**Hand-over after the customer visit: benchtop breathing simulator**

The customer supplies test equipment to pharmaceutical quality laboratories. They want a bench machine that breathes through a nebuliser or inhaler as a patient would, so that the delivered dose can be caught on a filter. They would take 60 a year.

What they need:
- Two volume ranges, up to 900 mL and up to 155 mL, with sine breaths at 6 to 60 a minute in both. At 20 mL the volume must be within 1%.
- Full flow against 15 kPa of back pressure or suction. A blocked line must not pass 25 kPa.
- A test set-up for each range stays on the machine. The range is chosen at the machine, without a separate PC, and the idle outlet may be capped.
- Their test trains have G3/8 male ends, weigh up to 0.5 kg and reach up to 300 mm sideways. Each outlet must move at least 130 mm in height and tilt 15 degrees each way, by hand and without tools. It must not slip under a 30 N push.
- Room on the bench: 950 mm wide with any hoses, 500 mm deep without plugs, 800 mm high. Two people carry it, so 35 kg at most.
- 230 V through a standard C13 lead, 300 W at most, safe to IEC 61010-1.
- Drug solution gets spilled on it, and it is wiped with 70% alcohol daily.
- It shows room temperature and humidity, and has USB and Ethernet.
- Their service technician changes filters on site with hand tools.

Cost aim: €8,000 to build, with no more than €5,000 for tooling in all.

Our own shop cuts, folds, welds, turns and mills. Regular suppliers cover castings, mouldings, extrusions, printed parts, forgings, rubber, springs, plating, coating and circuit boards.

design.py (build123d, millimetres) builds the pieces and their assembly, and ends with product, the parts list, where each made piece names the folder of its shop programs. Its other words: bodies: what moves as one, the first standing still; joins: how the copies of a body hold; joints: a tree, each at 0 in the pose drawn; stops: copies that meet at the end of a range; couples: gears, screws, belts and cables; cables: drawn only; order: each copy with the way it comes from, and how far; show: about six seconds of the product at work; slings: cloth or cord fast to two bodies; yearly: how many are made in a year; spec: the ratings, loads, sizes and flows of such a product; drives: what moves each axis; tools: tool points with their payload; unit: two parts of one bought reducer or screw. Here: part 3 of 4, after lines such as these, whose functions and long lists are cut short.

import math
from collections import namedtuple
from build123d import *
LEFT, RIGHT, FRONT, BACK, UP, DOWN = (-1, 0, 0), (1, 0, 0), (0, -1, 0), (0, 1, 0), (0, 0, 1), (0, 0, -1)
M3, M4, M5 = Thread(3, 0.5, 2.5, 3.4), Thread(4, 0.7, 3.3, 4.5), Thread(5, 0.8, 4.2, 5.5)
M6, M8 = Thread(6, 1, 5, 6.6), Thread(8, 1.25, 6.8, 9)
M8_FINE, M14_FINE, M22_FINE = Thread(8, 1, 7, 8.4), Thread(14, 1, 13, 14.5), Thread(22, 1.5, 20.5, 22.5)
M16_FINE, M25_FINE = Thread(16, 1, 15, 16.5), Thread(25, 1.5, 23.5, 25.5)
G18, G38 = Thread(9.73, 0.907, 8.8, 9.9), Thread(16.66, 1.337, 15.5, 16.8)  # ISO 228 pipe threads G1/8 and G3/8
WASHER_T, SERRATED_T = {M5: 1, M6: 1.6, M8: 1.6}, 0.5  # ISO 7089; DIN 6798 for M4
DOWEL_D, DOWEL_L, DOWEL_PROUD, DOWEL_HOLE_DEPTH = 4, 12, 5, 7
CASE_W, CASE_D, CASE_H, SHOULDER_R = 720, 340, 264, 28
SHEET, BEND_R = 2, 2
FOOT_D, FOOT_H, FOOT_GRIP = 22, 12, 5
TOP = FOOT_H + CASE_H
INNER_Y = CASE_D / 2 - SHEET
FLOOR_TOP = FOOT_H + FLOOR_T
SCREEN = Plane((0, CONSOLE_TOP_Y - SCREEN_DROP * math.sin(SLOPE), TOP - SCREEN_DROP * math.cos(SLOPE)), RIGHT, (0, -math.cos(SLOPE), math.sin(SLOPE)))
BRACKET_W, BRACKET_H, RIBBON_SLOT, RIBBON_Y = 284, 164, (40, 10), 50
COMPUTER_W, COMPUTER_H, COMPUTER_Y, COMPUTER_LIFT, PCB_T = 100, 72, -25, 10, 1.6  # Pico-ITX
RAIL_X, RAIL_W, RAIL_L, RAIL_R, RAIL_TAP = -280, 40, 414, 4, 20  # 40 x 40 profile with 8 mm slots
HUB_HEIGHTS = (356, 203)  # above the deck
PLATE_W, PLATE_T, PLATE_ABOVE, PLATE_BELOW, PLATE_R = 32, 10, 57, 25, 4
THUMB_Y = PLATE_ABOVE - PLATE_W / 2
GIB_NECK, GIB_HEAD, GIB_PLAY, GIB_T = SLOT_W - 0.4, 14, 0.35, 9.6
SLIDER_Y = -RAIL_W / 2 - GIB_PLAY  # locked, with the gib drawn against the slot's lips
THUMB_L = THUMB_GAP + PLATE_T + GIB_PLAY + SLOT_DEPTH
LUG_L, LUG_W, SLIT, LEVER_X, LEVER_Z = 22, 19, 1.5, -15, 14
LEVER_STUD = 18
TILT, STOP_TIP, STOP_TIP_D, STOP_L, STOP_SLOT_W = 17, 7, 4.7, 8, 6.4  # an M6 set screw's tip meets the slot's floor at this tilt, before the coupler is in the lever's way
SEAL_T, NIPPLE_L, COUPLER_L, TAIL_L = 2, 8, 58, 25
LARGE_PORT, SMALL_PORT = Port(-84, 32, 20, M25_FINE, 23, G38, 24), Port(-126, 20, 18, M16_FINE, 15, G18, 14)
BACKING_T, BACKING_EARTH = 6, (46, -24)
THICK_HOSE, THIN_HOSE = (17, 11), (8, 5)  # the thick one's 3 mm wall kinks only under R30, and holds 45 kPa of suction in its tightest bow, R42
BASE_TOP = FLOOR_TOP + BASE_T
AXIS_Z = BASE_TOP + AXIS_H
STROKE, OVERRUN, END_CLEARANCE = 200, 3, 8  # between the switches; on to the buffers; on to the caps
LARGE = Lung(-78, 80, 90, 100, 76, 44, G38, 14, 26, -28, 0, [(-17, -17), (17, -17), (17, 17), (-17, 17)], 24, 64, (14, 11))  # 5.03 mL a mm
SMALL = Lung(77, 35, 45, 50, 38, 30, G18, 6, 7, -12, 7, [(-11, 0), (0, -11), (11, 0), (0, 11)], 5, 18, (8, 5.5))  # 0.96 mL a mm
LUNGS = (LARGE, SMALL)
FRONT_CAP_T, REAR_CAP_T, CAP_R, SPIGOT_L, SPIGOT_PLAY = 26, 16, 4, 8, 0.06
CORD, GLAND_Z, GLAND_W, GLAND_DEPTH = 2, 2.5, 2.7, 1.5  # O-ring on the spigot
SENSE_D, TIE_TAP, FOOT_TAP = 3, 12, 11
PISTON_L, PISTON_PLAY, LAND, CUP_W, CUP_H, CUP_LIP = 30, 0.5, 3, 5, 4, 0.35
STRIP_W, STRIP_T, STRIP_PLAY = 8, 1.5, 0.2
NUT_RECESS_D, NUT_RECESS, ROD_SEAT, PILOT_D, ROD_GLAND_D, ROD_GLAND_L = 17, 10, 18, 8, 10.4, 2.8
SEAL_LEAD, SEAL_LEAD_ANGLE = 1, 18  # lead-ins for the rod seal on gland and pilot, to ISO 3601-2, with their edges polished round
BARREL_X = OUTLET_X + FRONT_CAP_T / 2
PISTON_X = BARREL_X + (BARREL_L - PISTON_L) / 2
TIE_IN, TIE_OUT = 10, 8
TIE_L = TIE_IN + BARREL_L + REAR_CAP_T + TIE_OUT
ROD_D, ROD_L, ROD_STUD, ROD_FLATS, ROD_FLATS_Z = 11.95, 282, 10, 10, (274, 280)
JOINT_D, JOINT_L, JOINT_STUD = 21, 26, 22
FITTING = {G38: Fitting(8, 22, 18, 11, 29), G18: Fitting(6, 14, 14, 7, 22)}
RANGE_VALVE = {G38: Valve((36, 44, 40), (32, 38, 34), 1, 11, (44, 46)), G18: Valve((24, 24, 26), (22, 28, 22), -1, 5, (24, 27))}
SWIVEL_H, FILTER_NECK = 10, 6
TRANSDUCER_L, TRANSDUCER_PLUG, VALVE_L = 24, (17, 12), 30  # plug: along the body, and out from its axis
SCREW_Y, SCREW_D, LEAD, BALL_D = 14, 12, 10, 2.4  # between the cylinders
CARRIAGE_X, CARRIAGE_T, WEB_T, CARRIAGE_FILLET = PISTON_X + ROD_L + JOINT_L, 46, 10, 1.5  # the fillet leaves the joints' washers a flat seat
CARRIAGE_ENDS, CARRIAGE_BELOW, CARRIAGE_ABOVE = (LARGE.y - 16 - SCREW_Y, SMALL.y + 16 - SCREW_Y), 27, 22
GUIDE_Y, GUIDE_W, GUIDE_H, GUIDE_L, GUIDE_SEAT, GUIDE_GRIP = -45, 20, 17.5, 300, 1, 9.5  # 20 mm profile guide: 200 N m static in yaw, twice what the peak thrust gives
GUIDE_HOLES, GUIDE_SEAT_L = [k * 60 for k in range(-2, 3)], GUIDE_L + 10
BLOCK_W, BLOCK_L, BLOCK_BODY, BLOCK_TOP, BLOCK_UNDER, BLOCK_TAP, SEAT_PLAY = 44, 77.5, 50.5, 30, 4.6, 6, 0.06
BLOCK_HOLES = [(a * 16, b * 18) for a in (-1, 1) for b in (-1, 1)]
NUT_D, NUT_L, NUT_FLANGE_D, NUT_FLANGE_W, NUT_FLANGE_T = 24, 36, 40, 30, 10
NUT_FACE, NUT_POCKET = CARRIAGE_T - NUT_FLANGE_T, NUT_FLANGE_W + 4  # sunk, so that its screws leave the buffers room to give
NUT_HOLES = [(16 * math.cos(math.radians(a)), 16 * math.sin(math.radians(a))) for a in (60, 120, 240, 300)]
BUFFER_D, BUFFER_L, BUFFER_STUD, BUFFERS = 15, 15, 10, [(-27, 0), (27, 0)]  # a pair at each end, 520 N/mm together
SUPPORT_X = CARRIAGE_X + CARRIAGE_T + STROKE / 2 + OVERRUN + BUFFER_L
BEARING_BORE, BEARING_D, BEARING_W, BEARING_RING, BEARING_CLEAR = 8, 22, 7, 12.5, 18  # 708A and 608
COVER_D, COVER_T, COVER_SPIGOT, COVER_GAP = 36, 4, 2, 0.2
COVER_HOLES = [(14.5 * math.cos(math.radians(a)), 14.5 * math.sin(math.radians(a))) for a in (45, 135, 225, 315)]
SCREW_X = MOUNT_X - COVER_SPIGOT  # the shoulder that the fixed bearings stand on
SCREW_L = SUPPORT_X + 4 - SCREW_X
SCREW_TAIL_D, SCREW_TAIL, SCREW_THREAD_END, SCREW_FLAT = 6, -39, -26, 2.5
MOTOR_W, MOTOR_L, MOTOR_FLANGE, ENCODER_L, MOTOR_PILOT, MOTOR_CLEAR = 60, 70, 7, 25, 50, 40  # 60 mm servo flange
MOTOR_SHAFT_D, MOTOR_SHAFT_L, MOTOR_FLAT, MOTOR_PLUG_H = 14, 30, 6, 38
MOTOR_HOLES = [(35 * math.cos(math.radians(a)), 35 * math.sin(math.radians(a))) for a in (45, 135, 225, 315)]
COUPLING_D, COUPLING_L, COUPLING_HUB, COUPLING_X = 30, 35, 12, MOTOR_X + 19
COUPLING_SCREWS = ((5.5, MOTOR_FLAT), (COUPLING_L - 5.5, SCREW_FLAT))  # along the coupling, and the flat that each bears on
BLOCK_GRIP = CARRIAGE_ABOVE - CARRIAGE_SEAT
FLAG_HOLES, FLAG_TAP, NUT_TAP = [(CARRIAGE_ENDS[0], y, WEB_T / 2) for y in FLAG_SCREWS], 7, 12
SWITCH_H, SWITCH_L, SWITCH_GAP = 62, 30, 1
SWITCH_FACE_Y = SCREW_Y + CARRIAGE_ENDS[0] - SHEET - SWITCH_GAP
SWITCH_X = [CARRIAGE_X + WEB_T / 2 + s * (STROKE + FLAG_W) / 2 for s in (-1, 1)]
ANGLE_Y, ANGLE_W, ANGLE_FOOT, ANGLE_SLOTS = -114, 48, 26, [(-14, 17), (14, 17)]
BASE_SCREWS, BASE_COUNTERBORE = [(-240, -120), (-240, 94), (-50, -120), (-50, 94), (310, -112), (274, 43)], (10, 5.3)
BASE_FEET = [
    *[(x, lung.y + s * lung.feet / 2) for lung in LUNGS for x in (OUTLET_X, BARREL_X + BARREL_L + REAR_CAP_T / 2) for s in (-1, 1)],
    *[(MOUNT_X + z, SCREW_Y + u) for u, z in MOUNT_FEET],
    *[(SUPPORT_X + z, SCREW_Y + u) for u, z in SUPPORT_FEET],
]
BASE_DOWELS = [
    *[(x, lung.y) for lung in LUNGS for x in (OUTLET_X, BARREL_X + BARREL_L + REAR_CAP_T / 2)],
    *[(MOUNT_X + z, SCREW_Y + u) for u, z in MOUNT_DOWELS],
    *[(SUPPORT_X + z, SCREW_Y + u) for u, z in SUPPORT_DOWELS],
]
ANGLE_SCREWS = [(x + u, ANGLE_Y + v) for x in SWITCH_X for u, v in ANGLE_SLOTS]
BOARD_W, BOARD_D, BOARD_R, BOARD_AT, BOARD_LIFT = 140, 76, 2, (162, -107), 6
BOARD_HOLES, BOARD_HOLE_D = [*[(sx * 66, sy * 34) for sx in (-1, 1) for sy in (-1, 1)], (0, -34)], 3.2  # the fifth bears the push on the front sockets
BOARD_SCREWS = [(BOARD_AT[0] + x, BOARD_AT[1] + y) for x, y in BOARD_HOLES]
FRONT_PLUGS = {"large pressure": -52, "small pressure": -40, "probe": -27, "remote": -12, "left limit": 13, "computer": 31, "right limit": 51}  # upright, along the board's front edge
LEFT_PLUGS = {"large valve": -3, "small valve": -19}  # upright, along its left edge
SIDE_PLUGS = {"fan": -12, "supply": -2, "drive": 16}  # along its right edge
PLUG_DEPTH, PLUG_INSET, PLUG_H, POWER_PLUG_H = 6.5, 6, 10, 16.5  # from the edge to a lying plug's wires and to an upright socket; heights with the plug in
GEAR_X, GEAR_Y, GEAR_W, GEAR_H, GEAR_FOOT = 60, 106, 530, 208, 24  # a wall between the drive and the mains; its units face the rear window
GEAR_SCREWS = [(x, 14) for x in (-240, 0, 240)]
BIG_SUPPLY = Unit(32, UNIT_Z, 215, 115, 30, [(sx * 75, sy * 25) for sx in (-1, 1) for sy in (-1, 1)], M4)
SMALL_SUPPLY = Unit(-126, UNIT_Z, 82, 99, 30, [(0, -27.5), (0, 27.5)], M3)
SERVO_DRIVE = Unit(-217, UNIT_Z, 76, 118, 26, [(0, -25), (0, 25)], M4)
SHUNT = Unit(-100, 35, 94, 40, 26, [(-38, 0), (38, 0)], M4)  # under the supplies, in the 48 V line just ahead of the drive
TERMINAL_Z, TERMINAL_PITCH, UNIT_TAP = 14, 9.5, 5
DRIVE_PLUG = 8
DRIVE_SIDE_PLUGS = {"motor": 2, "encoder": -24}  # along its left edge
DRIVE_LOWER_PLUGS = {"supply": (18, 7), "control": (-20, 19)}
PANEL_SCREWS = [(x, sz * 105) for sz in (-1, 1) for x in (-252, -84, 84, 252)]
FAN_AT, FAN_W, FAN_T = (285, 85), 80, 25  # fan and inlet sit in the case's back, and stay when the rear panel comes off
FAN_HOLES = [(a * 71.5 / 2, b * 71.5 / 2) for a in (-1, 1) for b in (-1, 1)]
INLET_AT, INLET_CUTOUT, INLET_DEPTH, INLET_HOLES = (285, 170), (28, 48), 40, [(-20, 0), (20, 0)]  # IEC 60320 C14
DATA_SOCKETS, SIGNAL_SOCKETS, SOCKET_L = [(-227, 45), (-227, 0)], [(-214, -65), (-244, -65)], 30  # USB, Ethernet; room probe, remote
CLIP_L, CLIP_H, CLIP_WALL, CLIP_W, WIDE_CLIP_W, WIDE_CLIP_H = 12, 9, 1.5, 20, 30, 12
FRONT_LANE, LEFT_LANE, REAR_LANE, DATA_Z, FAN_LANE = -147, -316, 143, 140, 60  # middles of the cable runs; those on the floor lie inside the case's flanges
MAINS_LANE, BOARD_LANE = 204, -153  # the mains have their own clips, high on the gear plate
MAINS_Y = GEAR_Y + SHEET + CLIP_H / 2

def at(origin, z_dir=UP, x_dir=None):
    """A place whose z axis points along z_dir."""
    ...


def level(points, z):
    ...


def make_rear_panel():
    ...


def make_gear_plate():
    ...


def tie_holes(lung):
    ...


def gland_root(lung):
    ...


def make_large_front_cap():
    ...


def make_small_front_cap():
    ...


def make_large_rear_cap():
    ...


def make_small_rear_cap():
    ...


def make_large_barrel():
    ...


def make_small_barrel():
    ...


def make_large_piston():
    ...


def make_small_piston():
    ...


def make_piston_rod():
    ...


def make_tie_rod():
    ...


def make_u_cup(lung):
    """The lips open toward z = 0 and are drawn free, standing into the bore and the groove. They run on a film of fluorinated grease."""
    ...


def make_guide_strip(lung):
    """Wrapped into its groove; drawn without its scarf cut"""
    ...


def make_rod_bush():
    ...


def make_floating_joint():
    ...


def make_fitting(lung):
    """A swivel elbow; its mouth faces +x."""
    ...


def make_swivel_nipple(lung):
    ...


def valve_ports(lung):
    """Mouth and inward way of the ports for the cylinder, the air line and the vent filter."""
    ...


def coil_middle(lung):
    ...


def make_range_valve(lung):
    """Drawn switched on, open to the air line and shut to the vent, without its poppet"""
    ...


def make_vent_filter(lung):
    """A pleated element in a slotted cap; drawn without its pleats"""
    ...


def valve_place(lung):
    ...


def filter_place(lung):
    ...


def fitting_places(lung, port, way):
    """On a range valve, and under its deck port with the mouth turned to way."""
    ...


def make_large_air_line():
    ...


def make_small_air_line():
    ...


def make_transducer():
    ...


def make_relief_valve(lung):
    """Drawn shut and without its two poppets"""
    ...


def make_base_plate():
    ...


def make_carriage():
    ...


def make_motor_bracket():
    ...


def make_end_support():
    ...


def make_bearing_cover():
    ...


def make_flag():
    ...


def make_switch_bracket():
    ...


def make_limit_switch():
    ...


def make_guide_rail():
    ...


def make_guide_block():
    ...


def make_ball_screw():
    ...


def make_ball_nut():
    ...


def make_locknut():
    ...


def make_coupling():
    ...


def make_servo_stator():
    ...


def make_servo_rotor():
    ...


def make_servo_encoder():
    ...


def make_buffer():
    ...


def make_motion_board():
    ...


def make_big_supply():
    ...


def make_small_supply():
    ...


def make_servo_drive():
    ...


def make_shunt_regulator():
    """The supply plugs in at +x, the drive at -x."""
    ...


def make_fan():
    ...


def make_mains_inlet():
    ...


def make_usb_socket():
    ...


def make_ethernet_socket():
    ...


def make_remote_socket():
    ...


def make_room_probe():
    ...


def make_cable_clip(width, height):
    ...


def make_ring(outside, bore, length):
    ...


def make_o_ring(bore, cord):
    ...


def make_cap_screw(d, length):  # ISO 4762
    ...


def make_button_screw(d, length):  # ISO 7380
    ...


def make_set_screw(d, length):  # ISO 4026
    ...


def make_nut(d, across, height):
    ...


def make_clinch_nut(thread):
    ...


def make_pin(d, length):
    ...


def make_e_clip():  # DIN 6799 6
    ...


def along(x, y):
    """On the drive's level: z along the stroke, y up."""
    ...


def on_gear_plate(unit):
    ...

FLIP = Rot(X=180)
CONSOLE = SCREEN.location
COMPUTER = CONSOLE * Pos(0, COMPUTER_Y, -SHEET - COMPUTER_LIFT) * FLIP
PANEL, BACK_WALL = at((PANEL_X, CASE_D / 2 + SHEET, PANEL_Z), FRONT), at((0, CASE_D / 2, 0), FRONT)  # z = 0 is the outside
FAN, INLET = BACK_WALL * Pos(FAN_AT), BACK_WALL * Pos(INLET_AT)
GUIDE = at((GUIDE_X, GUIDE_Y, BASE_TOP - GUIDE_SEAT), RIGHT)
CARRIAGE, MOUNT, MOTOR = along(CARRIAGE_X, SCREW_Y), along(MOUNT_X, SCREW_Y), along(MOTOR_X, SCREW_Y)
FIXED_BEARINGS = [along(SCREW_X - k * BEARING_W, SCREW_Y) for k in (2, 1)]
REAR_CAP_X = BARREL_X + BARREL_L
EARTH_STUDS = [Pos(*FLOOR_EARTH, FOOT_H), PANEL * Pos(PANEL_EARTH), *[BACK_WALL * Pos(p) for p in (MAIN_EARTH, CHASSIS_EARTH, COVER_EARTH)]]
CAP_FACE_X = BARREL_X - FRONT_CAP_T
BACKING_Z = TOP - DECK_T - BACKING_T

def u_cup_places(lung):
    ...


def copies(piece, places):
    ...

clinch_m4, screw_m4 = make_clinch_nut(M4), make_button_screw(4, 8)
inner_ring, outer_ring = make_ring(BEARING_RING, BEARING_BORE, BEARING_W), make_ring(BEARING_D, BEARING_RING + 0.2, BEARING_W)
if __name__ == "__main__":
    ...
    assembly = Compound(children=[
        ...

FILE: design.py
        *copies(make_nut(22, 27, 6), [PANEL * Pos(p) for p in level(DATA_SOCKETS, SHEET)]),  # Large lock nut
        *copies(make_nut(14, 21, 7), [PANEL * Pos(p) for p in level(SIGNAL_SOCKETS, SHEET)]),  # Small lock nut
        valve_place(LARGE) * Pos(Z=-SWIVEL_H) * make_swivel_nipple(LARGE),  # Large swivel nipple-1
        valve_place(SMALL) * Pos(Z=-SWIVEL_H) * make_swivel_nipple(SMALL),  # Small swivel nipple-1
        valve_place(LARGE) * make_range_valve(LARGE),  # Large range valve-1
        valve_place(SMALL) * make_range_valve(SMALL),  # Small range valve-1
        filter_place(LARGE) * make_vent_filter(LARGE),  # Large vent filter-1
        filter_place(SMALL) * make_vent_filter(SMALL),  # Small vent filter-1
        *copies(make_fitting(LARGE), fitting_places(LARGE, LARGE_PORT, BACK)),  # Large fitting
        *copies(make_fitting(SMALL), fitting_places(SMALL, SMALL_PORT, RIGHT)),  # Small fitting
        Location() * make_large_air_line(),  # Large air line-1
        Location() * make_small_air_line(),  # Small air line-1
        Pos(Z=FLOOR_TOP) * make_base_plate(),  # Base plate-1
        *copies(make_button_screw(5, 10), [at(p, DOWN) for p in level(BASE_SCREWS, FOOT_H)]),  # Base screw
        *copies(make_pin(DOWEL_D, DOWEL_L), [at(p, DOWN) for p in level(BASE_DOWELS, BASE_TOP + DOWEL_PROUD)]),  # Dowel
        *copies(make_cap_screw(5, 12), [at(p, DOWN) for p in level(BASE_FEET, FLOOR_TOP + BASE_COUNTERBORE[1])]),  # Footing screw
        along(BARREL_X, LARGE.y) * make_large_front_cap(),  # Large front cap-1
        along(BARREL_X, SMALL.y) * make_small_front_cap(),  # Small front cap-1
        along(BARREL_X + GLAND_Z + GLAND_W / 2, LARGE.y) * make_o_ring(gland_root(LARGE) - 0.5, CORD),  # Large cap seal-1
        along(BARREL_X + GLAND_Z + GLAND_W / 2, SMALL.y) * make_o_ring(gland_root(SMALL) - 0.5, CORD),  # Small cap seal-1
        along(BARREL_X, LARGE.y) * make_large_barrel(),  # Large barrel-1
        along(BARREL_X, SMALL.y) * make_small_barrel(),  # Small barrel-1
        along(REAR_CAP_X, LARGE.y) * make_large_rear_cap(),  # Large rear cap-1
        along(REAR_CAP_X, SMALL.y) * make_small_rear_cap(),  # Small rear cap-1
        *copies(make_rod_bush(), [along(REAR_CAP_X + REAR_CAP_T, lung.y) for lung in LUNGS]),  # Rod bush
        *copies(make_tie_rod(), [along(BARREL_X - TIE_IN, lung.y) * Pos(p) for lung in LUNGS for p in tie_holes(lung)]),  # Tie rod
        *copies(make_ring(10, 5.3, WASHER_T[M5]), [along(REAR_CAP_X + REAR_CAP_T, lung.y) * Pos(p) for lung in LUNGS for p in tie_holes(lung)]),  # Tie washer
        *copies(make_nut(5, 8, 4.7), [along(REAR_CAP_X + REAR_CAP_T + WASHER_T[M5], lung.y) * Pos(p) for lung in LUNGS for p in tie_holes(lung)]),  # Tie nut
        *copies(make_transducer(), [at((CAP_FACE_X, lung.y, AXIS_Z + lung.tap_y), LEFT) for lung in LUNGS]),  # Pressure transducer
        at((CAP_FACE_X, LARGE.y, AXIS_Z + LARGE.valve_y), LEFT) * make_relief_valve(LARGE),  # Large relief valve-1
        at((CAP_FACE_X, SMALL.y, AXIS_Z + SMALL.valve_y), LEFT) * make_relief_valve(SMALL),  # Small relief valve-1
        along(PISTON_X, LARGE.y) * make_large_piston(),  # Large piston-1
        along(PISTON_X, SMALL.y) * make_small_piston(),  # Small piston-1
        *copies(make_u_cup(LARGE), u_cup_places(LARGE)),  # Large U-cup
        *copies(make_u_cup(SMALL), u_cup_places(SMALL)),  # Small U-cup
        along(PISTON_X + (PISTON_L - STRIP_W) / 2 + 0.1, LARGE.y) * make_guide_strip(LARGE),  # Large guide strip-1
        along(PISTON_X + (PISTON_L - STRIP_W) / 2 + 0.1, SMALL.y) * make_guide_strip(SMALL),  # Small guide strip-1
        *copies(make_piston_rod(), [along(PISTON_X, lung.y) for lung in LUNGS]),  # Piston rod
        *copies(make_o_ring(7.7, 1.5), [along(PISTON_X + ROD_SEAT - (SEAL_LEAD + ROD_GLAND_L) / 2, lung.y) for lung in LUNGS]),  # Rod seal
        *copies(make_ring(12, 6.4, WASHER_T[M6]), [along(PISTON_X + NUT_RECESS, lung.y) * FLIP for lung in LUNGS]),  # Piston washer
        *copies(make_nut(6, 10, 7), [along(PISTON_X + NUT_RECESS - WASHER_T[M6], lung.y) * FLIP for lung in LUNGS]),  # Piston nut
        *copies(make_floating_joint(), [along(PISTON_X + ROD_L, lung.y) for lung in LUNGS]),  # Floating joint
        *copies(make_ring(16, 8.4, WASHER_T[M8]), [along(CARRIAGE_X + WEB_T, lung.y) for lung in LUNGS]),  # Joint washer
        *copies(make_nut(8, 13, 9.2), [along(CARRIAGE_X + WEB_T + WASHER_T[M8], lung.y) for lung in LUNGS]),  # Joint nut
        CARRIAGE * make_carriage(),  # Carriage-1
        CARRIAGE * at((CARRIAGE_ENDS[0], 0, WEB_T / 2), LEFT, UP) * make_flag(),  # Flag-1
        *copies(make_button_screw(3, 8), [CARRIAGE * at(p, LEFT) * Pos(Z=SHEET) for p in FLAG_HOLES]),  # Flag screw
        GUIDE * make_guide_rail(),  # Guide rail-1
        *copies(make_cap_screw(5, 16), [GUIDE * at((0, GUIDE_GRIP, z), BACK) for z in GUIDE_HOLES]),  # Guide screw
        GUIDE * make_guide_block(),  # Guide block-1
        *copies(make_cap_screw(5, 50), [GUIDE * at((u, BLOCK_TOP + BLOCK_GRIP, v), BACK) for u, v in BLOCK_HOLES]),  # Block screw
        along(SCREW_X, SCREW_Y) * make_ball_screw(),  # Ball screw-1
        CARRIAGE * Pos(Z=NUT_FACE) * make_ball_nut(),  # Ball nut-1
        *copies(make_cap_screw(4, 20), [CARRIAGE * Pos(p) for p in level(NUT_HOLES, NUT_FACE + NUT_FLANGE_T)]),  # Ball nut screw
        MOUNT * make_motor_bracket(),  # Motor bracket-1
        *copies(outer_ring, FIXED_BEARINGS),  # Thrust bearing outer ring
        *copies(inner_ring, FIXED_BEARINGS),  # Thrust bearing inner ring
        MOUNT * make_bearing_cover(),  # Bearing cover-1
        *copies(make_cap_screw(3, 10), [MOUNT * Pos(p) for p in level(COVER_HOLES, COVER_T)]),  # Cover screw
        FIXED_BEARINGS[0] * FLIP * make_locknut(),  # Locknut-1
        along(COUPLING_X, SCREW_Y) * make_coupling(),  # Coupling-1
        *copies(make_set_screw(4, 8), [along(COUPLING_X, SCREW_Y) * at((0, flat + 8, z), BACK) for z, flat in COUPLING_SCREWS]),  # Coupling screw
        MOTOR * make_servo_stator(),  # Servo stator-1
        MOTOR * make_servo_rotor(),  # Servo rotor-1
        MOTOR * Pos(Z=-MOTOR_L) * make_servo_encoder(),  # Servo encoder-1
        *copies(make_cap_screw(5, 16), [MOTOR * Pos(p) * FLIP for p in level(MOTOR_HOLES, -MOTOR_FLANGE)]),  # Motor screw
        along(SUPPORT_X, SCREW_Y) * make_end_support(),  # End support-1
        along(SCREW_X + SCREW_L, SCREW_Y) * outer_ring,  # End bearing outer ring-1
        along(SCREW_X + SCREW_L, SCREW_Y) * inner_ring,  # End bearing inner ring-1
        along(SCREW_X + SCREW_L + BEARING_W, SCREW_Y) * make_e_clip(),  # E-clip-1
        *copies(make_buffer(), [end * Pos(p) for end in (MOUNT, along(SUPPORT_X, SCREW_Y) * FLIP) for p in BUFFERS]),  # Buffer
        *copies(make_switch_bracket(), [Pos(x, ANGLE_Y, BASE_TOP) for x in SWITCH_X]),  # Switch bracket
        *copies(screw_m4, [at(p) for p in level(ANGLE_SCREWS, BASE_TOP + SHEET)]),  # Bracket screw
        *copies(make_limit_switch(), [at((x, SWITCH_FACE_Y, BASE_TOP + SWITCH_H), FRONT) for x in SWITCH_X]),  # Limit switch

        *copies(make_nut(8, 13, 4), [at((x, y, BASE_TOP + SWITCH_H), way) for y, way in ((ANGLE_Y, FRONT), (ANGLE_Y + SHEET, BACK)) for x in SWITCH_X]),  # Switch nut
        Pos(*BOARD_AT, BASE_TOP + BOARD_LIFT) * make_motion_board(),  # Motion board-1
        *copies(make_ring(6, BOARD_HOLE_D, BOARD_LIFT), [at(p) for p in level(BOARD_SCREWS, BASE_TOP)]),  # Board spacer
        *copies(make_cap_screw(3, 14), [at(p) for p in level(BOARD_SCREWS, BASE_TOP + BOARD_LIFT + PCB_T)]),  # Board screw
        Pos(GEAR_X, GEAR_Y, FLOOR_TOP) * make_gear_plate(),  # Gear plate-1
        *copies(clinch_m4, [Pos(GEAR_X + u, GEAR_Y + v, FLOOR_TOP + SHEET) for u, v in GEAR_SCREWS]),  # Gear plate nut
        *copies(screw_m4, [at((GEAR_X + u, GEAR_Y + v, FOOT_H), DOWN) for u, v in GEAR_SCREWS]),  # Gear plate screw
        on_gear_plate(BIG_SUPPLY) * make_big_supply(),  # Drive supply-1
        on_gear_plate(SMALL_SUPPLY) * make_small_supply(),  # Logic supply-1
        on_gear_plate(SERVO_DRIVE) * make_servo_drive(),  # Servo drive-1
        on_gear_plate(SHUNT) * make_shunt_regulator(),  # Shunt regulator-1
        *copies(make_button_screw(4, 6), [on_gear_plate(unit) * Pos(p) * FLIP for unit in (BIG_SUPPLY, SERVO_DRIVE, SHUNT) for p in level(unit.holes, -SHEET)]),  # Unit screw
        *copies(make_button_screw(3, 6), [on_gear_plate(SMALL_SUPPLY) * Pos(p) * FLIP for p in level(SMALL_SUPPLY.holes, -SHEET)]),  # Logic supply screw
        PANEL * make_rear_panel(),  # Rear panel-1
        *copies(screw_m4, [PANEL * Pos(p) * FLIP for p in PANEL_SCREWS]),  # Panel screw
        FAN * Pos(Z=SHEET) * make_fan(),  # Fan-1
        *copies(make_button_screw(4, 35), [FAN * Pos(p) * FLIP for p in FAN_HOLES]),  # Fan screw
        *copies(make_nut(4, 7, 5), [FAN * Pos(p) for p in level(FAN_HOLES, SHEET + FAN_T)]),  # Fan nut
        INLET * Rot(Y=180) * make_mains_inlet(),  # Mains inlet-1
        *copies(make_clinch_nut(M3), [INLET * Pos(p) for p in level(INLET_HOLES, SHEET)]),  # Inlet nut
        *copies(make_button_screw(3, 8), [INLET * Pos(p) * FLIP for p in level(INLET_HOLES, -3)]),  # Inlet screw
        PANEL * Pos(DATA_SOCKETS[0]) * FLIP * make_usb_socket(),  # USB socket-1
        PANEL * Pos(DATA_SOCKETS[1]) * FLIP * make_ethernet_socket(),  # Ethernet socket-1
        PANEL * Pos(SIGNAL_SOCKETS[0]) * FLIP * make_room_probe(),  # Room probe-1
        PANEL * Pos(SIGNAL_SOCKETS[1]) * FLIP * make_remote_socket(),  # Remote socket-1
        *copies(make_cable_clip(WIDE_CLIP_W, WIDE_CLIP_H), [*[Pos(x, FRONT_LANE, FLOOR_TOP) for x in (-250, -40)], *[Pos(LEFT_LANE, y, FLOOR_TOP) * Rot(Z=90) for y in (-110, 20)]]),  # Wide cable clip
        *copies(make_cable_clip(CLIP_W, CLIP_H), [Pos(260, BOARD_LANE, FLOOR_TOP), *[Pos(x, REAR_LANE, FLOOR_TOP) for x in (-240, -60, 150)]]),  # Cable clip
        *copies(make_cable_clip(CLIP_W, CLIP_H), [at((x, GEAR_Y + SHEET, z), BACK) for x, z in ((0, MAINS_LANE), (160, MAINS_LANE), (255, INLET_AT[1]))]),  # Cable clip
        *copies(make_cable_clip(CLIP_W, CLIP_H), [at((-260, -INNER_Y, DATA_Z), BACK), *[at((SHEET - CASE_W / 2, y, DATA_Z), RIGHT) for y in (-100, 20)]]),  # Cable clip
        *copies(make_cable_clip(CLIP_W, CLIP_H), [at((CASE_W / 2 - SHEET, y, FAN_LANE), LEFT) for y in (-80, 80)]),  # Cable clip
        *copies(make_pin(4, 12), EARTH_STUDS),  # Earth stud
        *copies(make_ring(8, 4.3, SERRATED_T), [*[place * Pos(Z=SHEET) for place in EARTH_STUDS], Pos(RAIL_X, 0, BACKING_Z) * Pos(BACKING_EARTH) * FLIP]),  # Earth washer
        *copies(make_nut(4, 7, 3.2), [place * Pos(Z=SHEET + SERRATED_T) for place in EARTH_STUDS]),  # Earth nut
        Pos(RAIL_X, 0, BACKING_Z - SERRATED_T) * Pos(BACKING_EARTH) * FLIP * make_button_screw(4, 6),  # Earth screw-1
    ])


# ---------------------------------------------------------------- product
def names(piece, last, first=1):
    return [f"{piece}-{k}" for k in range(first, last + 1)]


def made(folder, material, finish, threads=()):
    return {"folder": folder, "material": material, "finish": finish, **({"threads": list(threads)} if threads else {})}


def bought(name, finish, material, grams=None, threads=(), **more):
    return {"bought": name, "finish": finish, "material": material, **({"grams": grams} if grams else {}), **({"threads": list(threads)} if threads else {}), **more}


def screw_thread(male, thread, start, end):
    """Between two points, or two heights on the z axis."""
    start, end = (list(p) if isinstance(p, tuple) else [0, 0, p] for p in (start, end))
    return {"male": male, "d": thread.d, "pitch": thread.pitch, "from": start, "to": end}


def male(thread, start, end):
    return screw_thread(True, thread, start, end)


def female(thread, start, end):
    return screw_thread(False, thread, start, end)


def unit_threads(unit):
    return [female(unit.thread, (x, y, 0), (x, y, UNIT_TAP)) for x, y in unit.holes]


def tie_threads(lung):
    return [female(M5, (x, y, 0), (x, y, -TIE_TAP)) for x, y in tie_holes(lung)]


def nipple_threads(lung):
    stud = FITTING[lung.port].stud
    return [male(lung.port, 0, -stud), male(lung.port, SWIVEL_H, SWIVEL_H + stud)]


def valve_threads(lung):
    return [female(lung.port, mouth, tuple(Vector(mouth) + Vector(way) * (FITTING[lung.port].stud + 1))) for mouth, way in valve_ports(lung)]


def put(what, way=None, travel=None, **more):
    return {"put": [what] if isinstance(what, str) else what, **({"from": list(way), "travel": travel} if way else {}), **more}


def group(name, *steps):
    return {"group": name, "steps": list(steps)}


def cylinder_steps(size, k):
    """Builds one cylinder; k is 1 for the large one and 2 for the small."""
    return [
        group(f"{size} piston set",
              put(f"{size} piston-1"),
              put(f"{size} U-cup-1", LEFT, 20), put(f"{size} U-cup-2", RIGHT, 20), put(f"{size} guide strip-1", in_place="wound"),
              put(f"Rod seal-{k}", RIGHT, 20), put(f"Piston rod-{k}", RIGHT, 40), put(f"Piston washer-{k}", LEFT, 20), put(f"Piston nut-{k}", LEFT, 20)),
        group(f"{size} rear end", put(f"{size} rear cap-1"), put(f"Rod bush-{k}", RIGHT, 30)),
        group(f"{size} cylinder",
              put(f"{size} front cap-1"), put(f"{size} cap seal-1", RIGHT, 20), put(f"{size} barrel-1", RIGHT, 20), put(f"@{size} piston set", RIGHT, 160),
              put(names("Tie rod", 4 * k, 4 * k - 3), RIGHT, 20), put(f"@{size} rear end", RIGHT, 170),
              put(names("Tie washer", 4 * k, 4 * k - 3), RIGHT, 20), put(names("Tie nut", 4 * k, 4 * k - 3), RIGHT, 20),
              put(f"Floating joint-{k}", RIGHT, 20), put(f"{size} relief valve-1", LEFT, 20), put(f"Pressure transducer-{k}", LEFT, 20),
              put(f"{size} swivel nipple-1", UP, 20), put(f"{size} range valve-1", UP, 20), put(f"{size} vent filter-1", RIGHT, 20), put(f"{size} fitting-1", UP, 20)),
    ]


def slider_steps(level_name, k, tube, seal, connector):
    return [
        group(f"{level_name} hub set", put(f"Hub-{k}"), put(tube, LEFT, 50), put(seal, LEFT, 10), put(connector, LEFT, 20)),
        group(f"{level_name} slider set",
              put(f"Gib-{k}"), put(f"Slider plate-{k}", FRONT, 10), put(f"Clamp-{k}", FRONT, 10), put(names("Clamp screw", 2 * k, 2 * k - 1), FRONT, 40),
              put(f"Thumb screw-{k}", FRONT, 40), put(f"@{level_name} hub set", FRONT, 40), put(f"Stop screw-{k}", RIGHT, 20), put(f"Lever-{k}", UP, 30)),
    ]


def hand_joints(level_name, k, lift_range, first):
    """Lift, tilt, thumb screw and lever of one slider; first is what must move before the lift."""
    z = TOP + HUB_HEIGHTS[k - 1]
    slider, face = f"{level_name} slider", SLIDER_Y - PLATE_T
    # Thumb screw and lever have no stop and screw right out; their ranges are the turn that frees the joint
    return [
        {"name": f"{level_name} lift", "type": "slide", "on": "frame", "moves": slider, "at": [RAIL_X, -RAIL_W / 2, z], "axis": UP, "range": lift_range,
         "after": {f"{level_name} lock": LOCK_TURN, **first}, "holds_by": [f"Thumb screw-{k}", "Rail-1"]},
        {"name": f"{level_name} lock", "type": "screw", "on": slider, "moves": f"{level_name} thumb screw", "at": [RAIL_X, face, z + THUMB_Y], "axis": FRONT, "pitch": M5.pitch, "range": [0, LOCK_TURN]},
        {"name": f"{level_name} tilt", "type": "hinge", "on": slider, "moves": f"{level_name} hub", "at": [RAIL_X, face - LEVER_Z, z], "axis": BACK, "range": [-TILT, TILT],
         "after": {f"{level_name} clamp": LEVER_TURN}, "holds_by": [f"Clamp-{k}", f"Hub-{k}"]},
        {"name": f"{level_name} clamp", "type": "screw", "on": slider, "moves": f"{level_name} lever", "at": [RAIL_X + LEVER_X, face - LEVER_Z, z], "axis": UP, "pitch": M5.pitch, "range": [0, LEVER_TURN]},
    ]


def slider_bodies(level_name, k, on_hub):
    return {
        f"{level_name} slider": [f"Gib-{k}", f"Slider plate-{k}", f"Clamp-{k}", f"Stop screw-{k}", *names("Clamp screw", 2 * k, 2 * k - 1)],
        f"{level_name} thumb screw": [f"Thumb screw-{k}"],
        f"{level_name} lever": [f"Lever-{k}"],
        f"{level_name} hub": [f"Hub-{k}", *on_hub],
    }


def cable(d, colour, *corners):
    """A cable on the frame through corners, each rounded to a little over three diameters."""
    points = [Vector(corner) for corner in corners]
    ways = [(b - a).normalized() for a, b in zip(points, points[1:])]
    through = [(points[0], ways[0])]
    for point, before, after in zip(points[1:], ways, ways[1:]):
        run = 3.2 * d * math.tan(math.radians(before.get_angle(after)) / 2)
        through += [(point - before * run, before), (point + after * run, after)]
    through.append((points[-1], ways[-1]))
    return {"d": d, "finish": f"{colour} plastic", "through": [["frame", [round(v, 2) for v in point], [round(v, 3) for v in way]] for point, way in through]}


def spot(place, *point):
    """A point given in a piece's own coordinates."""
    return tuple((place * Pos(*point)).position)


def power_cables():
    """Mains and 48 V wires, and the motor's two leads."""
    big, drive, shunt = on_gear_plate(BIG_SUPPLY), on_gear_plate(SERVO_DRIVE), on_gear_plate(SHUNT)
    lying, cables = FLOOR_TOP + CLIP_H / 2, []
    for k, colour in enumerate(("brown", "blue")):  # inlet to the 48 V supply
        x, y, z = spot(INLET, 0, 5 - 10 * k, INLET_DEPTH)
        screw = terminal_screw(k)
        cables.append(cable(2.5, colour, (x, y, z), (x, MAINS_Y, z), (242, MAINS_Y, z), (222, *screw[1:]), screw))
    for k, colour in enumerate(("brown", "blue")):  # on to the 24 V supply
        x, y, z = spot(big, BIG_SUPPLY.w / 2, (k - 4) * TERMINAL_PITCH, TERMINAL_Z)
        cables.append(cable(2.5, colour, (x, y, z), (x + 10 + 4 * k, y, z), *to_logic_supply(k, x + 10 + 4 * k)))
    for k, colour in enumerate(("black", "red")):  # 48 V to the shunt regulator, and on to the servo drive
        x, y, z = spot(big, BIG_SUPPLY.w / 2, 3 * k * TERMINAL_PITCH, TERMINAL_Z)
        plug_x, plug_z = DRIVE_LOWER_PLUGS["supply"]
        into, onward = (spot(shunt, side * (SHUNT.w / 2 + DRIVE_PLUG), 3 - 6 * k, plug_z) for side in (1, -1))
        end, lane, out = spot(drive, plug_x - 3 + 6 * k, SERVO_DRIVE.h / 2 + DRIVE_PLUG, plug_z), REAR_LANE - 3.5 - 3.2 * k, x + 14 - 4 * k
        cables.append(cable(3, colour, (x, y, z), (out, y, z), (out, lane, lying), (into[0] + 80 + 6 * k, lane, lying), (into[0] + 20, *into[1:]), into))
        cables.append(cable(3, colour, onward, (end[0], *onward[1:]), end))
    for k, (plug, d, colour, start) in enumerate((("motor", 7, "orange", spot(MOTOR, -10, MOTOR_PLUG_H, -MOTOR_L)), ("encoder", 6, "green", spot(MOTOR, 10, MOTOR_PLUG_H, 2 - MOTOR_L - ENCODER_L)))):
        x, y, z = spot(drive, -SERVO_DRIVE.w / 2 - DRIVE_PLUG, DRIVE_SIDE_PLUGS[plug], SERVO_DRIVE.t / 2)  # under the small air line and round the gear plate's left end
        low = start[2] + 10 * k
        cables.append(cable(d, colour, start, (-158, *start[1:]), (x - 25, start[1], low), (x - 25, SMALL.y + 5, low), (x - 25, y, z), (x, y, z)))
    return cables


def terminal_screw(k):
    """Live, neutral and earth of the 48 V supply."""
    return spot(on_gear_plate(BIG_SUPPLY), BIG_SUPPLY.w / 2 - 4, (k - 4) * TERMINAL_PITCH, TERMINAL_Z + 6)


def to_logic_supply(k, x):
    """Live, neutral or earth along the mains clips, from x to the 24 V supply."""
    end, lane = spot(on_gear_plate(SMALL_SUPPLY), (2 - k) * TERMINAL_PITCH, -SMALL_SUPPLY.h / 2, TERMINAL_Z), MAINS_LANE + 3 * (k - 1)
    return (x, MAINS_Y, lane), (end[0] + 25, MAINS_Y, lane), (*end[:2], lane), end


def earth_cables():
    """The leads of the rear panel and the deck have slack for these to come 150 mm away."""
    floor, panel, main, chassis, cover = (Vector(spot(place, 0, 0, SHEET + 1.5)) for place in EARTH_STUDS)
    deck, inlet, screw = Vector(RAIL_X + BACKING_EARTH[0], BACKING_EARTH[1], BACKING_Z - 1.5), Vector(spot(INLET, 9, -12, INLET_DEPTH)), Vector(terminal_screw(2))
    return [cable(2.5, EARTH, *corners) for corners in (
        (inlet, inlet - (0, 12, 0), (main.X - 14, inlet.Y - 12, main.Z), (main.X - 14, main.Y, main.Z), main - (LUG, 0, 0)),
        (chassis + (0, 0, LUG), chassis + (0, 0, 16), (chassis.X, screw.Y, screw.Z), screw),
        (chassis - (LUG, 0, 0), chassis - (12.5, 0, 0), (chassis.X - 12.5, MAINS_Y, chassis.Z), *to_logic_supply(2, chassis.X - 12.5)),
        (chassis - (0, 0, LUG), (chassis.X, chassis.Y, 50), floor + (0, 13, 14), floor + (0, 13, 0), floor + (0, LUG, 0)),
        (cover + (0, 0, LUG), cover + (0, 0, 16), cover + (0, -70, 16), (panel.X, cover.Y - 70, panel.Z + 16), panel + (0, 0, 16), panel + (0, 0, LUG)),
        (cover - (0, 0, LUG), cover - (0, 0, 50), (cover.X, 40, cover.Z - 50), (-295, 40, cover.Z - 50), (-295, 40, 255), (deck.X, 40, 255), deck + (0, 30, 0), deck + (0, LUG, 0)))]


def signal_cables():
    """All that plugs into the motion board or the computer."""
    level_z, lying = BASE_TOP + BOARD_LIFT + PCB_T + 3, FLOOR_TOP + CLIP_H / 2
    edge_x, board_top = BOARD_AT[0] + BOARD_W / 2 - PLUG_DEPTH, BASE_TOP + BOARD_LIFT + PCB_T

    def rising(plug, z):
        """From an upright plug up to z."""
        if plug in FRONT_PLUGS:
            x, y, height = FRONT_PLUGS[plug], PLUG_INSET - BOARD_D / 2, PLUG_H
        else:
            x, y, height = PLUG_INSET - BOARD_W / 2, LEFT_PLUGS[plug], POWER_PLUG_H
        return [(BOARD_AT[0] + x, BOARD_AT[1] + y, top) for top in (board_top + height, z)]

    def leftward(plug, k, layer=0):
        """A thin lead from the board to the left lane; the second layer lies on the first."""
        y, lane, high, low = BOARD_LANE + 0.5 - 3.5 * k, FRONT_LANE + 0.5 - 3.5 * k, board_top + 22 + 8 * layer, lying + 3.5 * layer
        start, bend = rising(plug, high)
        return start, bend, (bend[0] + y - bend[1], y, high), (30, y, high), (-20 - 2 * layer, lane, low), (LEFT_LANE + 1 - 3.5 * k, lane, low)

    def round_the_left(plug, k):
        """A thick lead from the board's right edge, under the thin ones and on to the rear lane."""
        side, x, y = BOARD_AT[1] + SIDE_PLUGS[plug], 305 + 7 * k, BOARD_LANE - 0.5 - 5 * k
        front, left = FRONT_LANE + 10.5 - 5.5 * k, LEFT_LANE + 11 - 5.5 * k
        return (edge_x, side, level_z), (x, side, level_z), (x, y, level_z), (274, y, lying), (66, y, lying), (26, front, lying), (left, front, lying), (left, REAR_LANE + 0.5 + 5 * k, lying)

    cables = []
    for plug, x in zip(("left limit", "right limit"), SWITCH_X):
        start, bend = rising(plug, BASE_TOP + SWITCH_H)
        cables.append(cable(3, "grey", start, bend, (x, *bend[1:]), (x, SWITCH_FACE_Y - SWITCH_L, bend[2])))
    for k, (plug, lung) in enumerate(zip(("large pressure", "small pressure"), LUNGS)):
        run = leftward(plug, k)
        cables.append(cable(3, "grey", *run, (run[-1][0], lung.y, lying), (CAP_FACE_X - TRANSDUCER_PLUG[0], lung.y, AXIS_Z + lung.tap_y - TRANSDUCER_PLUG[1])))
    for k, (plug, socket) in enumerate(zip(("probe", "remote"), SIGNAL_SOCKETS)):
        run, y, end = leftward(plug, 2 + k), 112 + 8 * k, spot(PANEL * Pos(socket), 0, 0, SOCKET_L)
        cables.append(cable(3, "grey", *run, (run[-1][0], y, lying), (run[-1][0], y, end[2]), (end[0], y, end[2]), end))
    for k, (plug, lung) in enumerate(zip(LEFT_PLUGS, LUNGS)):
        run, end = leftward(plug, 2 + k, 1), spot(valve_place(lung) * Pos(coil_middle(lung)), -RANGE_VALVE[lung.port].coil[0] / 2, 0, 0)
        x, _, z = run[-1]
        cables.append(cable(3, "black", *run, (x, end[1], z), (x, *end[1:]), end))
    end = spot(COMPUTER, COMPUTER_W / 2, 0, PCB_T + 3.5)
    start, bend = rising("computer", end[2])
    cables.append(cable(4, "grey", start, bend, (120, *bend[1:]), (120, *end[1:]), end))
    for k, socket in enumerate(DATA_SOCKETS):
        start, end = spot(COMPUTER, -COMPUTER_W / 2, 24 * k - 12, PCB_T + 7), spot(PANEL * Pos(socket), 0, 0, SOCKET_L)
        z, front, left = DATA_Z + 3 - 6 * k, CLIP_H / 2 - INNER_Y, SHEET + CLIP_H / 2 - CASE_W / 2
        cables.append(cable(4.5, ("black", "blue")[k], start, (-130, *start[1:]), (-130, front, z), (left, front, z), (left, 95, z), (end[0], 95, end[2]), end))
    top = COMPUTER_Y + COMPUTER_H / 2
    cables.append(cable(3, "black", *[spot(CONSOLE, 0, v, w) for v, w in ((top, -15), (top + 10, -15), (top + 22, -22), (RIBBON_Y, -22), (RIBBON_Y, -SHEET - 6))]))
    for colour, side in (("red", 1), ("black", -1)):  # the fan's lead is clipped to the case, and plugged in once that is down
        y, wall, z = BOARD_AT[1] + SIDE_PLUGS["fan"] + 1.25 * side, CASE_W / 2 - SHEET - CLIP_H / 2, FAN_LANE + side
        end = spot(FAN, FAN_W / 2, z - FAN_AT[1], SHEET + FAN_T / 2)
        cables.append(cable(1.6, colour, (edge_x, y, level_z), (296, y, level_z), (296, y, z), (wall, y, z), (wall, *end[1:]), end))
    control = spot(on_gear_plate(SERVO_DRIVE), DRIVE_LOWER_PLUGS["control"][0], SERVO_DRIVE.h / 2 + DRIVE_PLUG, DRIVE_LOWER_PLUGS["control"][1])
    logic = spot(on_gear_plate(SMALL_SUPPLY), -1.5 * TERMINAL_PITCH, -SMALL_SUPPLY.h / 2, TERMINAL_Z)
    supply_run, drive_run = round_the_left("supply", 0), round_the_left("drive", 1)
    x, y, z = GEAR_X + SMALL_SUPPLY.x - SMALL_SUPPLY.w / 2 - 6, logic[1], logic[2] + 15
    return cables + [
        cable(5, "grey", *drive_run, (control[0], drive_run[-1][1], lying), (*control[:2], control[2] - 8), control),
        cable(4, "black", *supply_run, (x, supply_run[-1][1], lying), (x, y, 70), (x, y, z), (logic[0], y, z), logic),
    ]


EARTH, LUG = "#7cb518", 4  # green and yellow; from a stud's middle to its ring terminal's wire
REACH, LOCK_TURN, LEVER_TURN = STROKE / 2 + OVERRUN, 180, 150
SLIDER_GAP = HUB_HEIGHTS[0] - HUB_HEIGHTS[1] - PLATE_ABOVE - PLATE_BELOW
HEADROOM = RAIL_L - HUB_HEIGHTS[0] - PLATE_ABOVE
MOTOR_RATED, MOTOR_PEAK, MOTOR_RPM, SCREW_EFFICIENCY = 0.64, 1.91, 3500, 0.9  # N m
THRUST = 2 * math.pi * SCREW_EFFICIENCY * 1000 / LEAD  # N for each N m
INWARD = tuple(-SCREEN.z_dir)

AL, AL_SHEET, STAINLESS = "aluminium 6061-T6", "aluminium 5052-H32", "stainless steel 303"
WHITE, BLACK, RED, NICKEL = "#eeeeec paint", "#1c1c1e plastic", "#c8281e plastic", "nickel"
SERVO, BALL_SCREW = "brushless servo motor 48 V 200 W, 60 mm flange, with 1000-line encoder", "ball screw 12 x 10 with flanged nut, ends machined"
COUPLER, THRUST_BEARING = "quick coupler 1/2 inch with G3/8 nipple and 13 mm hose tail", "angular contact ball bearing 708A, 8 x 22 x 7"
CHEEKS = ["Console cheek-1", "Right console cheek-1"]
RELIEF = "pressure and vacuum relief valve {} with seal, tight to 15 kPa, opens at 18 kPa each way"
RANGE = "3/2 solenoid valve {} for low pressure and vacuum, direct acting, {} mm seats, 24 V {} W, with lead"
UPPER_COUPLER, DECK_COUPLER = ([f"{part}-{k}" for part in ("Coupler nipple", "Coupler", "Coupler ring")] for k in (1, 2))
STANDARD = {
    "CLINCH M4": ("Ledge nut", "Wrap nut", "Back nut", "Foot nut", "Gear plate nut"), "CLINCH M3": ("Inlet nut",), "STANDOFF M3x10": ("Standoff",), "STUD M4x12": ("Earth stud",),
    "ISO7380 M3x6": ("Computer screw", "Logic supply screw"), "ISO7380 M3x8": ("Flag screw", "Inlet screw"), "ISO7380 M4x6": ("Unit screw", "Earth screw"),
    "ISO7380 M4x8": ("Case screw", "Bracket screw", "Gear plate screw", "Panel screw"), "ISO7380 M4x35": ("Fan screw",), "ISO7380 M5x10": ("Base screw",), "ISO7380 M6x16": ("Gusset screw",),
    "ISO4762 M3x8": ("Bezel screw",), "ISO4762 M3x10": ("Cover screw",), "ISO4762 M3x14": ("Board screw",), "ISO4762 M4x10": ("Foot screw",),
    "ISO4762 M4x20": ("Ball nut screw",), "ISO4762 M5x50": ("Block screw",), "ISO4762 M5x12": ("Footing screw",), "ISO4762 M5x16": ("Motor screw", "Guide screw"), "ISO4762 M5x25": ("Clamp screw",),
    "ISO4762 M8x25": ("Rail screw",), "ISO10642 M4x10": ("Deck screw",), "ISO10642 M8x20": ("Rail cap screw",),
    "ISO4026 M4x8": ("Coupling screw",), "ISO4026 M6x8": ("Stop screw",), "ISO2338 4x12": ("Dowel",), "DIN6799 6": ("E-clip",),
    "ISO4032 M4": ("Earth nut",), "ISO4032 M5": ("Tie nut",), "ISO10511 M4": ("Fan nut",), "ISO7040 M6": ("Piston nut",), "ISO7040 M8": ("Joint nut",),
    "ISO4035 M8x1": ("Switch nut",), "ISO4035 M14x1": ("Small lock nut",), "ISO4035 M16x1": ("Small port nut",),  # fine-thread thin nuts
    "ISO7089 M5": ("Tie washer", "Deck washer"), "ISO7089 M6": ("Piston washer",), "ISO7089 M8": ("Joint washer",),
    "ORING 77.5x2": ("Large cap seal",), "ORING 32.5x2": ("Small cap seal",), "ORING 7.7x1.5": ("Rod seal",), "BEARING 608": ("End bearing outer ring", "End bearing inner ring"),
}
IN_VIEW = ("Deck screw", "Clamp screw", "Stop screw", "Panel screw", "Fan screw", "Inlet screw", "Case screw")  # A2 stainless

product = {
    "name": "Breathing simulator for inhaler testing",
    "yearly": 60,
    "pieces": {
        "Case wrap": made("case_wrap", AL_SHEET, WHITE),
        "Case front": made("case_front", AL_SHEET, WHITE),
        "Case back": made("case_back", AL_SHEET, WHITE),
        "Console face": made("console_face", AL_SHEET, WHITE),
        "Console cheek": made("console_cheek", AL_SHEET, WHITE),
        "Right console cheek": made("right_console_cheek", AL_SHEET, WHITE),
        "Deck ledge": made("deck_ledge", AL_SHEET, WHITE),
        "Rear panel": made("rear_panel", AL_SHEET, "aluminium"),
        "Floor tray": made("floor_tray", AL_SHEET, "aluminium"),
        "Deck": made("deck", "stainless steel 304", "brushed stainless steel"),
        "Deck gasket": made("deck_gasket", "foam", "black foam"),
        "Backing plate": made("backing_plate", "mild steel S235", "zinc steel"),
        "Gear plate": made("gear_plate", AL_SHEET, "aluminium"),
        "Bezel": made("bezel", AL, "#3585d6 paint"),
        "Display gasket": made("display_gasket", "foam", "black foam"),
        "Display bracket": made("display_bracket", AL_SHEET, "aluminium"),
        "Rail": made("rail", "aluminium 6063-T6", "aluminium"),
        "Slider stop": made("slider_stop", "stainless steel 304", "stainless steel"),
        "Slider plate": made("slider_plate", "acetal (POM)", BLACK),
        "Gib": made("gib", "brass C360", "brass", [female(M5, (0, THUMB_Y, 0), (0, THUMB_Y, -GIB_T))]),
        "Clamp": made("clamp", AL, "aluminium"),
        "Thumb screw": made("thumb_screw", STAINLESS, "stainless steel", [male(M5, -THUMB_L, 0)]),
        "Hub": made("hub", STAINLESS, "stainless steel"),
        "Large port tube": made("large_port_tube", STAINLESS, "stainless steel"),
        "Small port tube": made("small_port_tube", STAINLESS, "stainless steel"),
        "Large deck port": made("large_deck_port", "brass C360", NICKEL, [male(LARGE_PORT.body, -2, -LARGE_PORT.length)]),
        "Small deck port": made("small_deck_port", "brass C360", NICKEL, [male(SMALL_PORT.body, -2, -SMALL_PORT.length)]),
        "Base plate": made("base_plate", AL, "aluminium"),
        "Large front cap": made("large_front_cap", AL, "aluminium", tie_threads(LARGE)),
        "Small front cap": made("small_front_cap", AL, "aluminium", tie_threads(SMALL)),
        "Large rear cap": made("large_rear_cap", AL, "aluminium"),
        "Small rear cap": made("small_rear_cap", AL, "aluminium"),
        "Large barrel": made("large_barrel", "aluminium 6063-T6", "grey anodised aluminium"),
        "Small barrel": made("small_barrel", "aluminium 6063-T6", "grey anodised aluminium"),
        "Large piston": made("large_piston", AL, "grey anodised aluminium"),
        "Small piston": made("small_piston", AL, "grey anodised aluminium"),
        "Piston rod": made("piston_rod", STAINLESS, "stainless steel"),
        "Tie rod": made("tie_rod", "stainless steel 304", "stainless steel", [male(M5, 0, TIE_TAP), male(M5, TIE_L - TIE_TAP, TIE_L)]),
        "Carriage": made("carriage", AL, "aluminium"),
        "Motor bracket": made("motor_bracket", AL, "aluminium"),
        "End support": made("end_support", AL, "aluminium"),
        "Bearing cover": made("bearing_cover", AL, "aluminium"),
        "Flag": made("flag", "steel DC01", "zinc steel"),
        "Switch bracket": made("switch_bracket", "steel DC01", "zinc steel"),
        "Motion board": made("motion_board", "FR4", "green"),
        "Foot": bought("rubber foot 22 x 12 with moulded-in washer", "black rubber", "rubber", 6),
        "Display": bought("TFT display 10.1 inch with touch panel, 4 W", "#0e0e12 plastic", "glass", 340),
        "Computer": bought("single-board computer, Pico-ITX, 24 V 8 W", "#1f6b3a plastic", "FR4", 120),
        "Rail cap": bought("screw-on end cap for 40 x 40 profile", BLACK, "PA6", 5),
        "Gusset": bought("angle bracket 40 x 40 for 8 mm slots", "#9a9c9c paint", "aluminium A380", 55),
        "Gusset cover": bought("cover for angle bracket 40 x 40", "#38383c plastic", "PA6", 10),
        "Slot nut": bought("T-slot nut 8 M6", "zinc steel", "steel", 12, [female(M6, -1, -GIB_T)]),
        "Lever": bought("adjustable hand lever 40, stud M5 x 18", "#8c8e8c paint", "zinc", 32, [male(M5, 0, -LEVER_STUD)]),
        "Large sealing washer": bought("sealing washer G3/8", RED, "PA6"),
        "Small sealing washer": bought("sealing washer G1/8", RED, "PA6"),
        "Coupler nipple": bought(COUPLER, "chrome", "brass", 35, [male(G38, 0, -SEAL_T - NIPPLE_L)]),
        "Coupler": bought(COUPLER, "chrome", "brass", 85),
        "Coupler ring": bought(COUPLER, BLACK, "PA6", 1),
        "Hose tail": bought("hose tail G1/8 for 5 mm hose", NICKEL, "brass", 9, [male(G18, 0, -SEAL_T - 6)]),
        "Thick hose": bought("silicone hose 17 x 11, 60 Shore A", "clear", "silicone", flexible=True, tube=THICK_HOSE[0]),
        "Thin hose": bought("silicone hose 8 x 5", "clear", "silicone", flexible=True, tube=THIN_HOSE[0]),
        "Large air line": bought("polyurethane tube 14 x 11", "#3a78c8 plastic", "TPU", flexible=True),
        "Small air line": bought("polyurethane tube 8 x 5.5", "#3a78c8 plastic", "TPU", flexible=True),
        "Large fitting": bought("push-in swivel elbow G3/8 for 14 mm tube, with seals", NICKEL, "brass", 48, [male(G38, 0, -FITTING[G38].stud)]),
        "Small fitting": bought("push-in swivel elbow G1/8 for 8 mm tube, with seals", NICKEL, "brass", 17, [male(G18, 0, -FITTING[G18].stud)]),
        "Large relief valve": bought(RELIEF.format("G3/8"), NICKEL, "brass", 60, [male(G38, 0, -FITTING[G38].stud)]),
        "Small relief valve": bought(RELIEF.format("G1/8"), NICKEL, "brass", 25, [male(G18, 0, -FITTING[G18].stud)]),
        "Large swivel nipple": bought("swivel double nipple G3/8, with seals", NICKEL, "brass", 35, nipple_threads(LARGE)),
        "Small swivel nipple": bought("swivel double nipple G1/8, with seals", NICKEL, "brass", 14, nipple_threads(SMALL)),
        "Large range valve": bought(RANGE.format("G3/8", RANGE_VALVE[G38].seat, 8), BLACK, "PPS-GF40", 260, valve_threads(LARGE)),
        "Small range valve": bought(RANGE.format("G1/8", RANGE_VALVE[G18].seat, 4), BLACK, "PPS-GF40", 80, valve_threads(SMALL)),
        "Large vent filter": bought("vent filter G3/8 with seal, 0.3 micron, 200 L/min", "white plastic", "PP", 30, [male(G38, 0, -FITTING[G38].stud)]),
        "Small vent filter": bought("vent filter G1/8 with seal, 0.3 micron, 40 L/min", "white plastic", "PP", 8, [male(G18, 0, -FITTING[G18].stud)]),
        "Large port nut": bought("bulkhead lock nut M25x1.5", NICKEL, "brass", 15, [female(M25_FINE, 0, 6)]),
        "Large lock nut": bought("bulkhead lock nut M22x1.5", NICKEL, "brass", 12, [female(M22_FINE, 0, 6)]),
        "Pressure transducer": bought("pressure transducer G1/8 with seal, 35 kPa each way, 5 V", "stainless steel", "stainless steel", 35, [male(G18, 0, -7)]),
        "Rod bush": bought("polymer flange bush 12 x 14 x 20", "#d8c878 plastic", "acetal (POM)"),
        "Large U-cup": bought("U-cup piston seal 80 x 72 x 4.5", "black rubber", "rubber NBR"),
        "Small U-cup": bought("U-cup piston seal 35 x 27 x 4.5", "black rubber", "rubber NBR"),
        "Large guide strip": bought("PTFE guide strip 8 x 1.5 for 80 mm bore", "#8a6a42 plastic", "PTFE", flexible=True),
        "Small guide strip": bought("PTFE guide strip 8 x 1.5 for 35 mm bore", "#8a6a42 plastic", "PTFE", flexible=True),
        "Floating joint": bought("floating rod joint M8", "blackened steel", "steel", 50, [female(M8, 0, ROD_STUD + 2), male(M8, JOINT_L, JOINT_L + JOINT_STUD)]),
        "Guide rail": bought("profile guide rail 20 x 300", "steel", "hardened steel", 660),
        "Guide block": bought("ball guide block 20, narrow", "steel", "hardened steel", 300, [female(M5, (u, BLOCK_TOP, v), (u, BLOCK_TOP - BLOCK_TAP, v)) for u, v in BLOCK_HOLES]),
        "Ball screw": bought(BALL_SCREW, "steel", "hardened steel", 260, [male(M8_FINE, SCREW_THREAD_END, 1 - 2 * BEARING_W)]),
        "Ball nut": bought(BALL_SCREW, "steel", "hardened steel", 150),
        "Thrust bearing outer ring": bought(THRUST_BEARING, "steel", "bearing steel 100Cr6", 8),
        "Thrust bearing inner ring": bought(THRUST_BEARING, "steel", "bearing steel 100Cr6", 4),
        "Locknut": bought("bearing locknut M8x1", "blackened steel", "steel", 6, [female(M8_FINE, 2, 10)]),
        "Coupling": bought("backlash-free jaw coupling 30 x 35, bores 14 and 6", "aluminium", "aluminium", 48,
                           [female(M4, (0, bore / 2, z), (0, COUPLING_D / 2, z)) for (z, _), bore in zip(COUPLING_SCREWS, (MOTOR_SHAFT_D, SCREW_TAIL_D))]),
        "Servo stator": bought(SERVO, "black paint", "aluminium", 620),
        "Servo rotor": bought(SERVO, "steel", "steel", 290),
        "Servo encoder": bought(SERVO, "#8c1c1c plastic", "PA6-GF30", 90),
        "Buffer": bought("polyurethane buffer 15 x 15, 90 Shore A, with M4 stud", "black rubber", "TPU", 6, [male(M4, 0, -BUFFER_STUD)]),
        "Limit switch": bought("inductive proximity switch M8x1, 24 V, PNP, normally closed", NICKEL, "brass", 12, [male(M8_FINE, 2, SWITCH_L - 2)]),
        "Earth washer": bought("serrated lock washer DIN 6798 A 4.3", "zinc steel", "spring steel"),  # drawn without its teeth
        "Cable clip": bought("self-adhesive cable clip 20", "white plastic", "PA6"),
        "Wide cable clip": bought("self-adhesive cable clip 30", "white plastic", "PA6"),
        "Board spacer": bought("spacer 6 x 3.2 x 6", "white plastic", "PA6"),
        "Drive supply": bought("enclosed power supply 230 V to 48 V 350 W, with terminal cover", "aluminium", "aluminium", 760, unit_threads(BIG_SUPPLY)),
        "Logic supply": bought("enclosed power supply 230 V to 24 V 50 W, with terminal cover", "aluminium", "aluminium", 230, unit_threads(SMALL_SUPPLY)),
        "Servo drive": bought("servo drive 48 V, 10 A rated, 30 A peak, RS-485", "black paint", "aluminium", 280, unit_threads(SERVO_DRIVE)),
        "Shunt regulator": bought("shunt regulator for a 48 V bus, clamps at 53 V, with 3.3 ohm 50 W brake resistor", "black anodised aluminium", "aluminium", 140, unit_threads(SHUNT)),
        "Fan": bought("fan 80 x 25, 24 V 2 W", BLACK, "PBT-GF30 V0", 80),
        "Mains inlet": bought("mains inlet IEC C14 with two-pole switch, fuses and filter, 230 V 4 A", BLACK, "PA6-GF30 V0", 90),
        "USB socket": bought("panel socket USB A, M22", BLACK, "PA6", 15, [male(M22_FINE, 0, -14)]),
        "Ethernet socket": bought("panel socket RJ45, M22", BLACK, "PA6", 15, [male(M22_FINE, 0, -14)]),
        "Remote socket": bought("panel socket RJ10, M14", BLACK, "PA6", 8, [male(M14_FINE, 0, -14)]),
        "Room probe": bought("humidity and temperature probe, M14, 3.3 V", BLACK, "PA6", 10, [male(M14_FINE, 0, -14)]),
        **{piece: {"bought": standard, **({"finish": "stainless steel", "material": "stainless steel 304"} if piece in IN_VIEW else {})} for standard, pieces in STANDARD.items() for piece in pieces},
    },

    "bodies": {
        "frame": ["Floor tray-1"],
        "carriage": [
            "Carriage-1", "Guide block-1", "Ball nut-1", "Flag-1", *names("Flag screw", 2), *names("Block screw", 4), *names("Ball nut screw", 4),
            *[copy for piece in ("Floating joint", "Joint washer", "Joint nut", "Piston rod", "Rod seal", "Piston washer", "Piston nut", "Large U-cup", "Small U-cup") for copy in names(piece, 2)],
            "Large piston-1", "Small piston-1", "Large guide strip-1", "Small guide strip-1"],
        "spindle": ["Ball screw-1", *names("Thrust bearing inner ring", 2), "End bearing inner ring-1", "E-clip-1", "Locknut-1", "Coupling-1", *names("Coupling screw", 2), "Servo rotor-1"],
        **slider_bodies("upper", 1, ["Large port tube-1", "Large sealing washer-1", *UPPER_COUPLER]),
        **slider_bodies("lower", 2, ["Small port tube-1", "Small sealing washer-1", "Hose tail-1"]),
    },
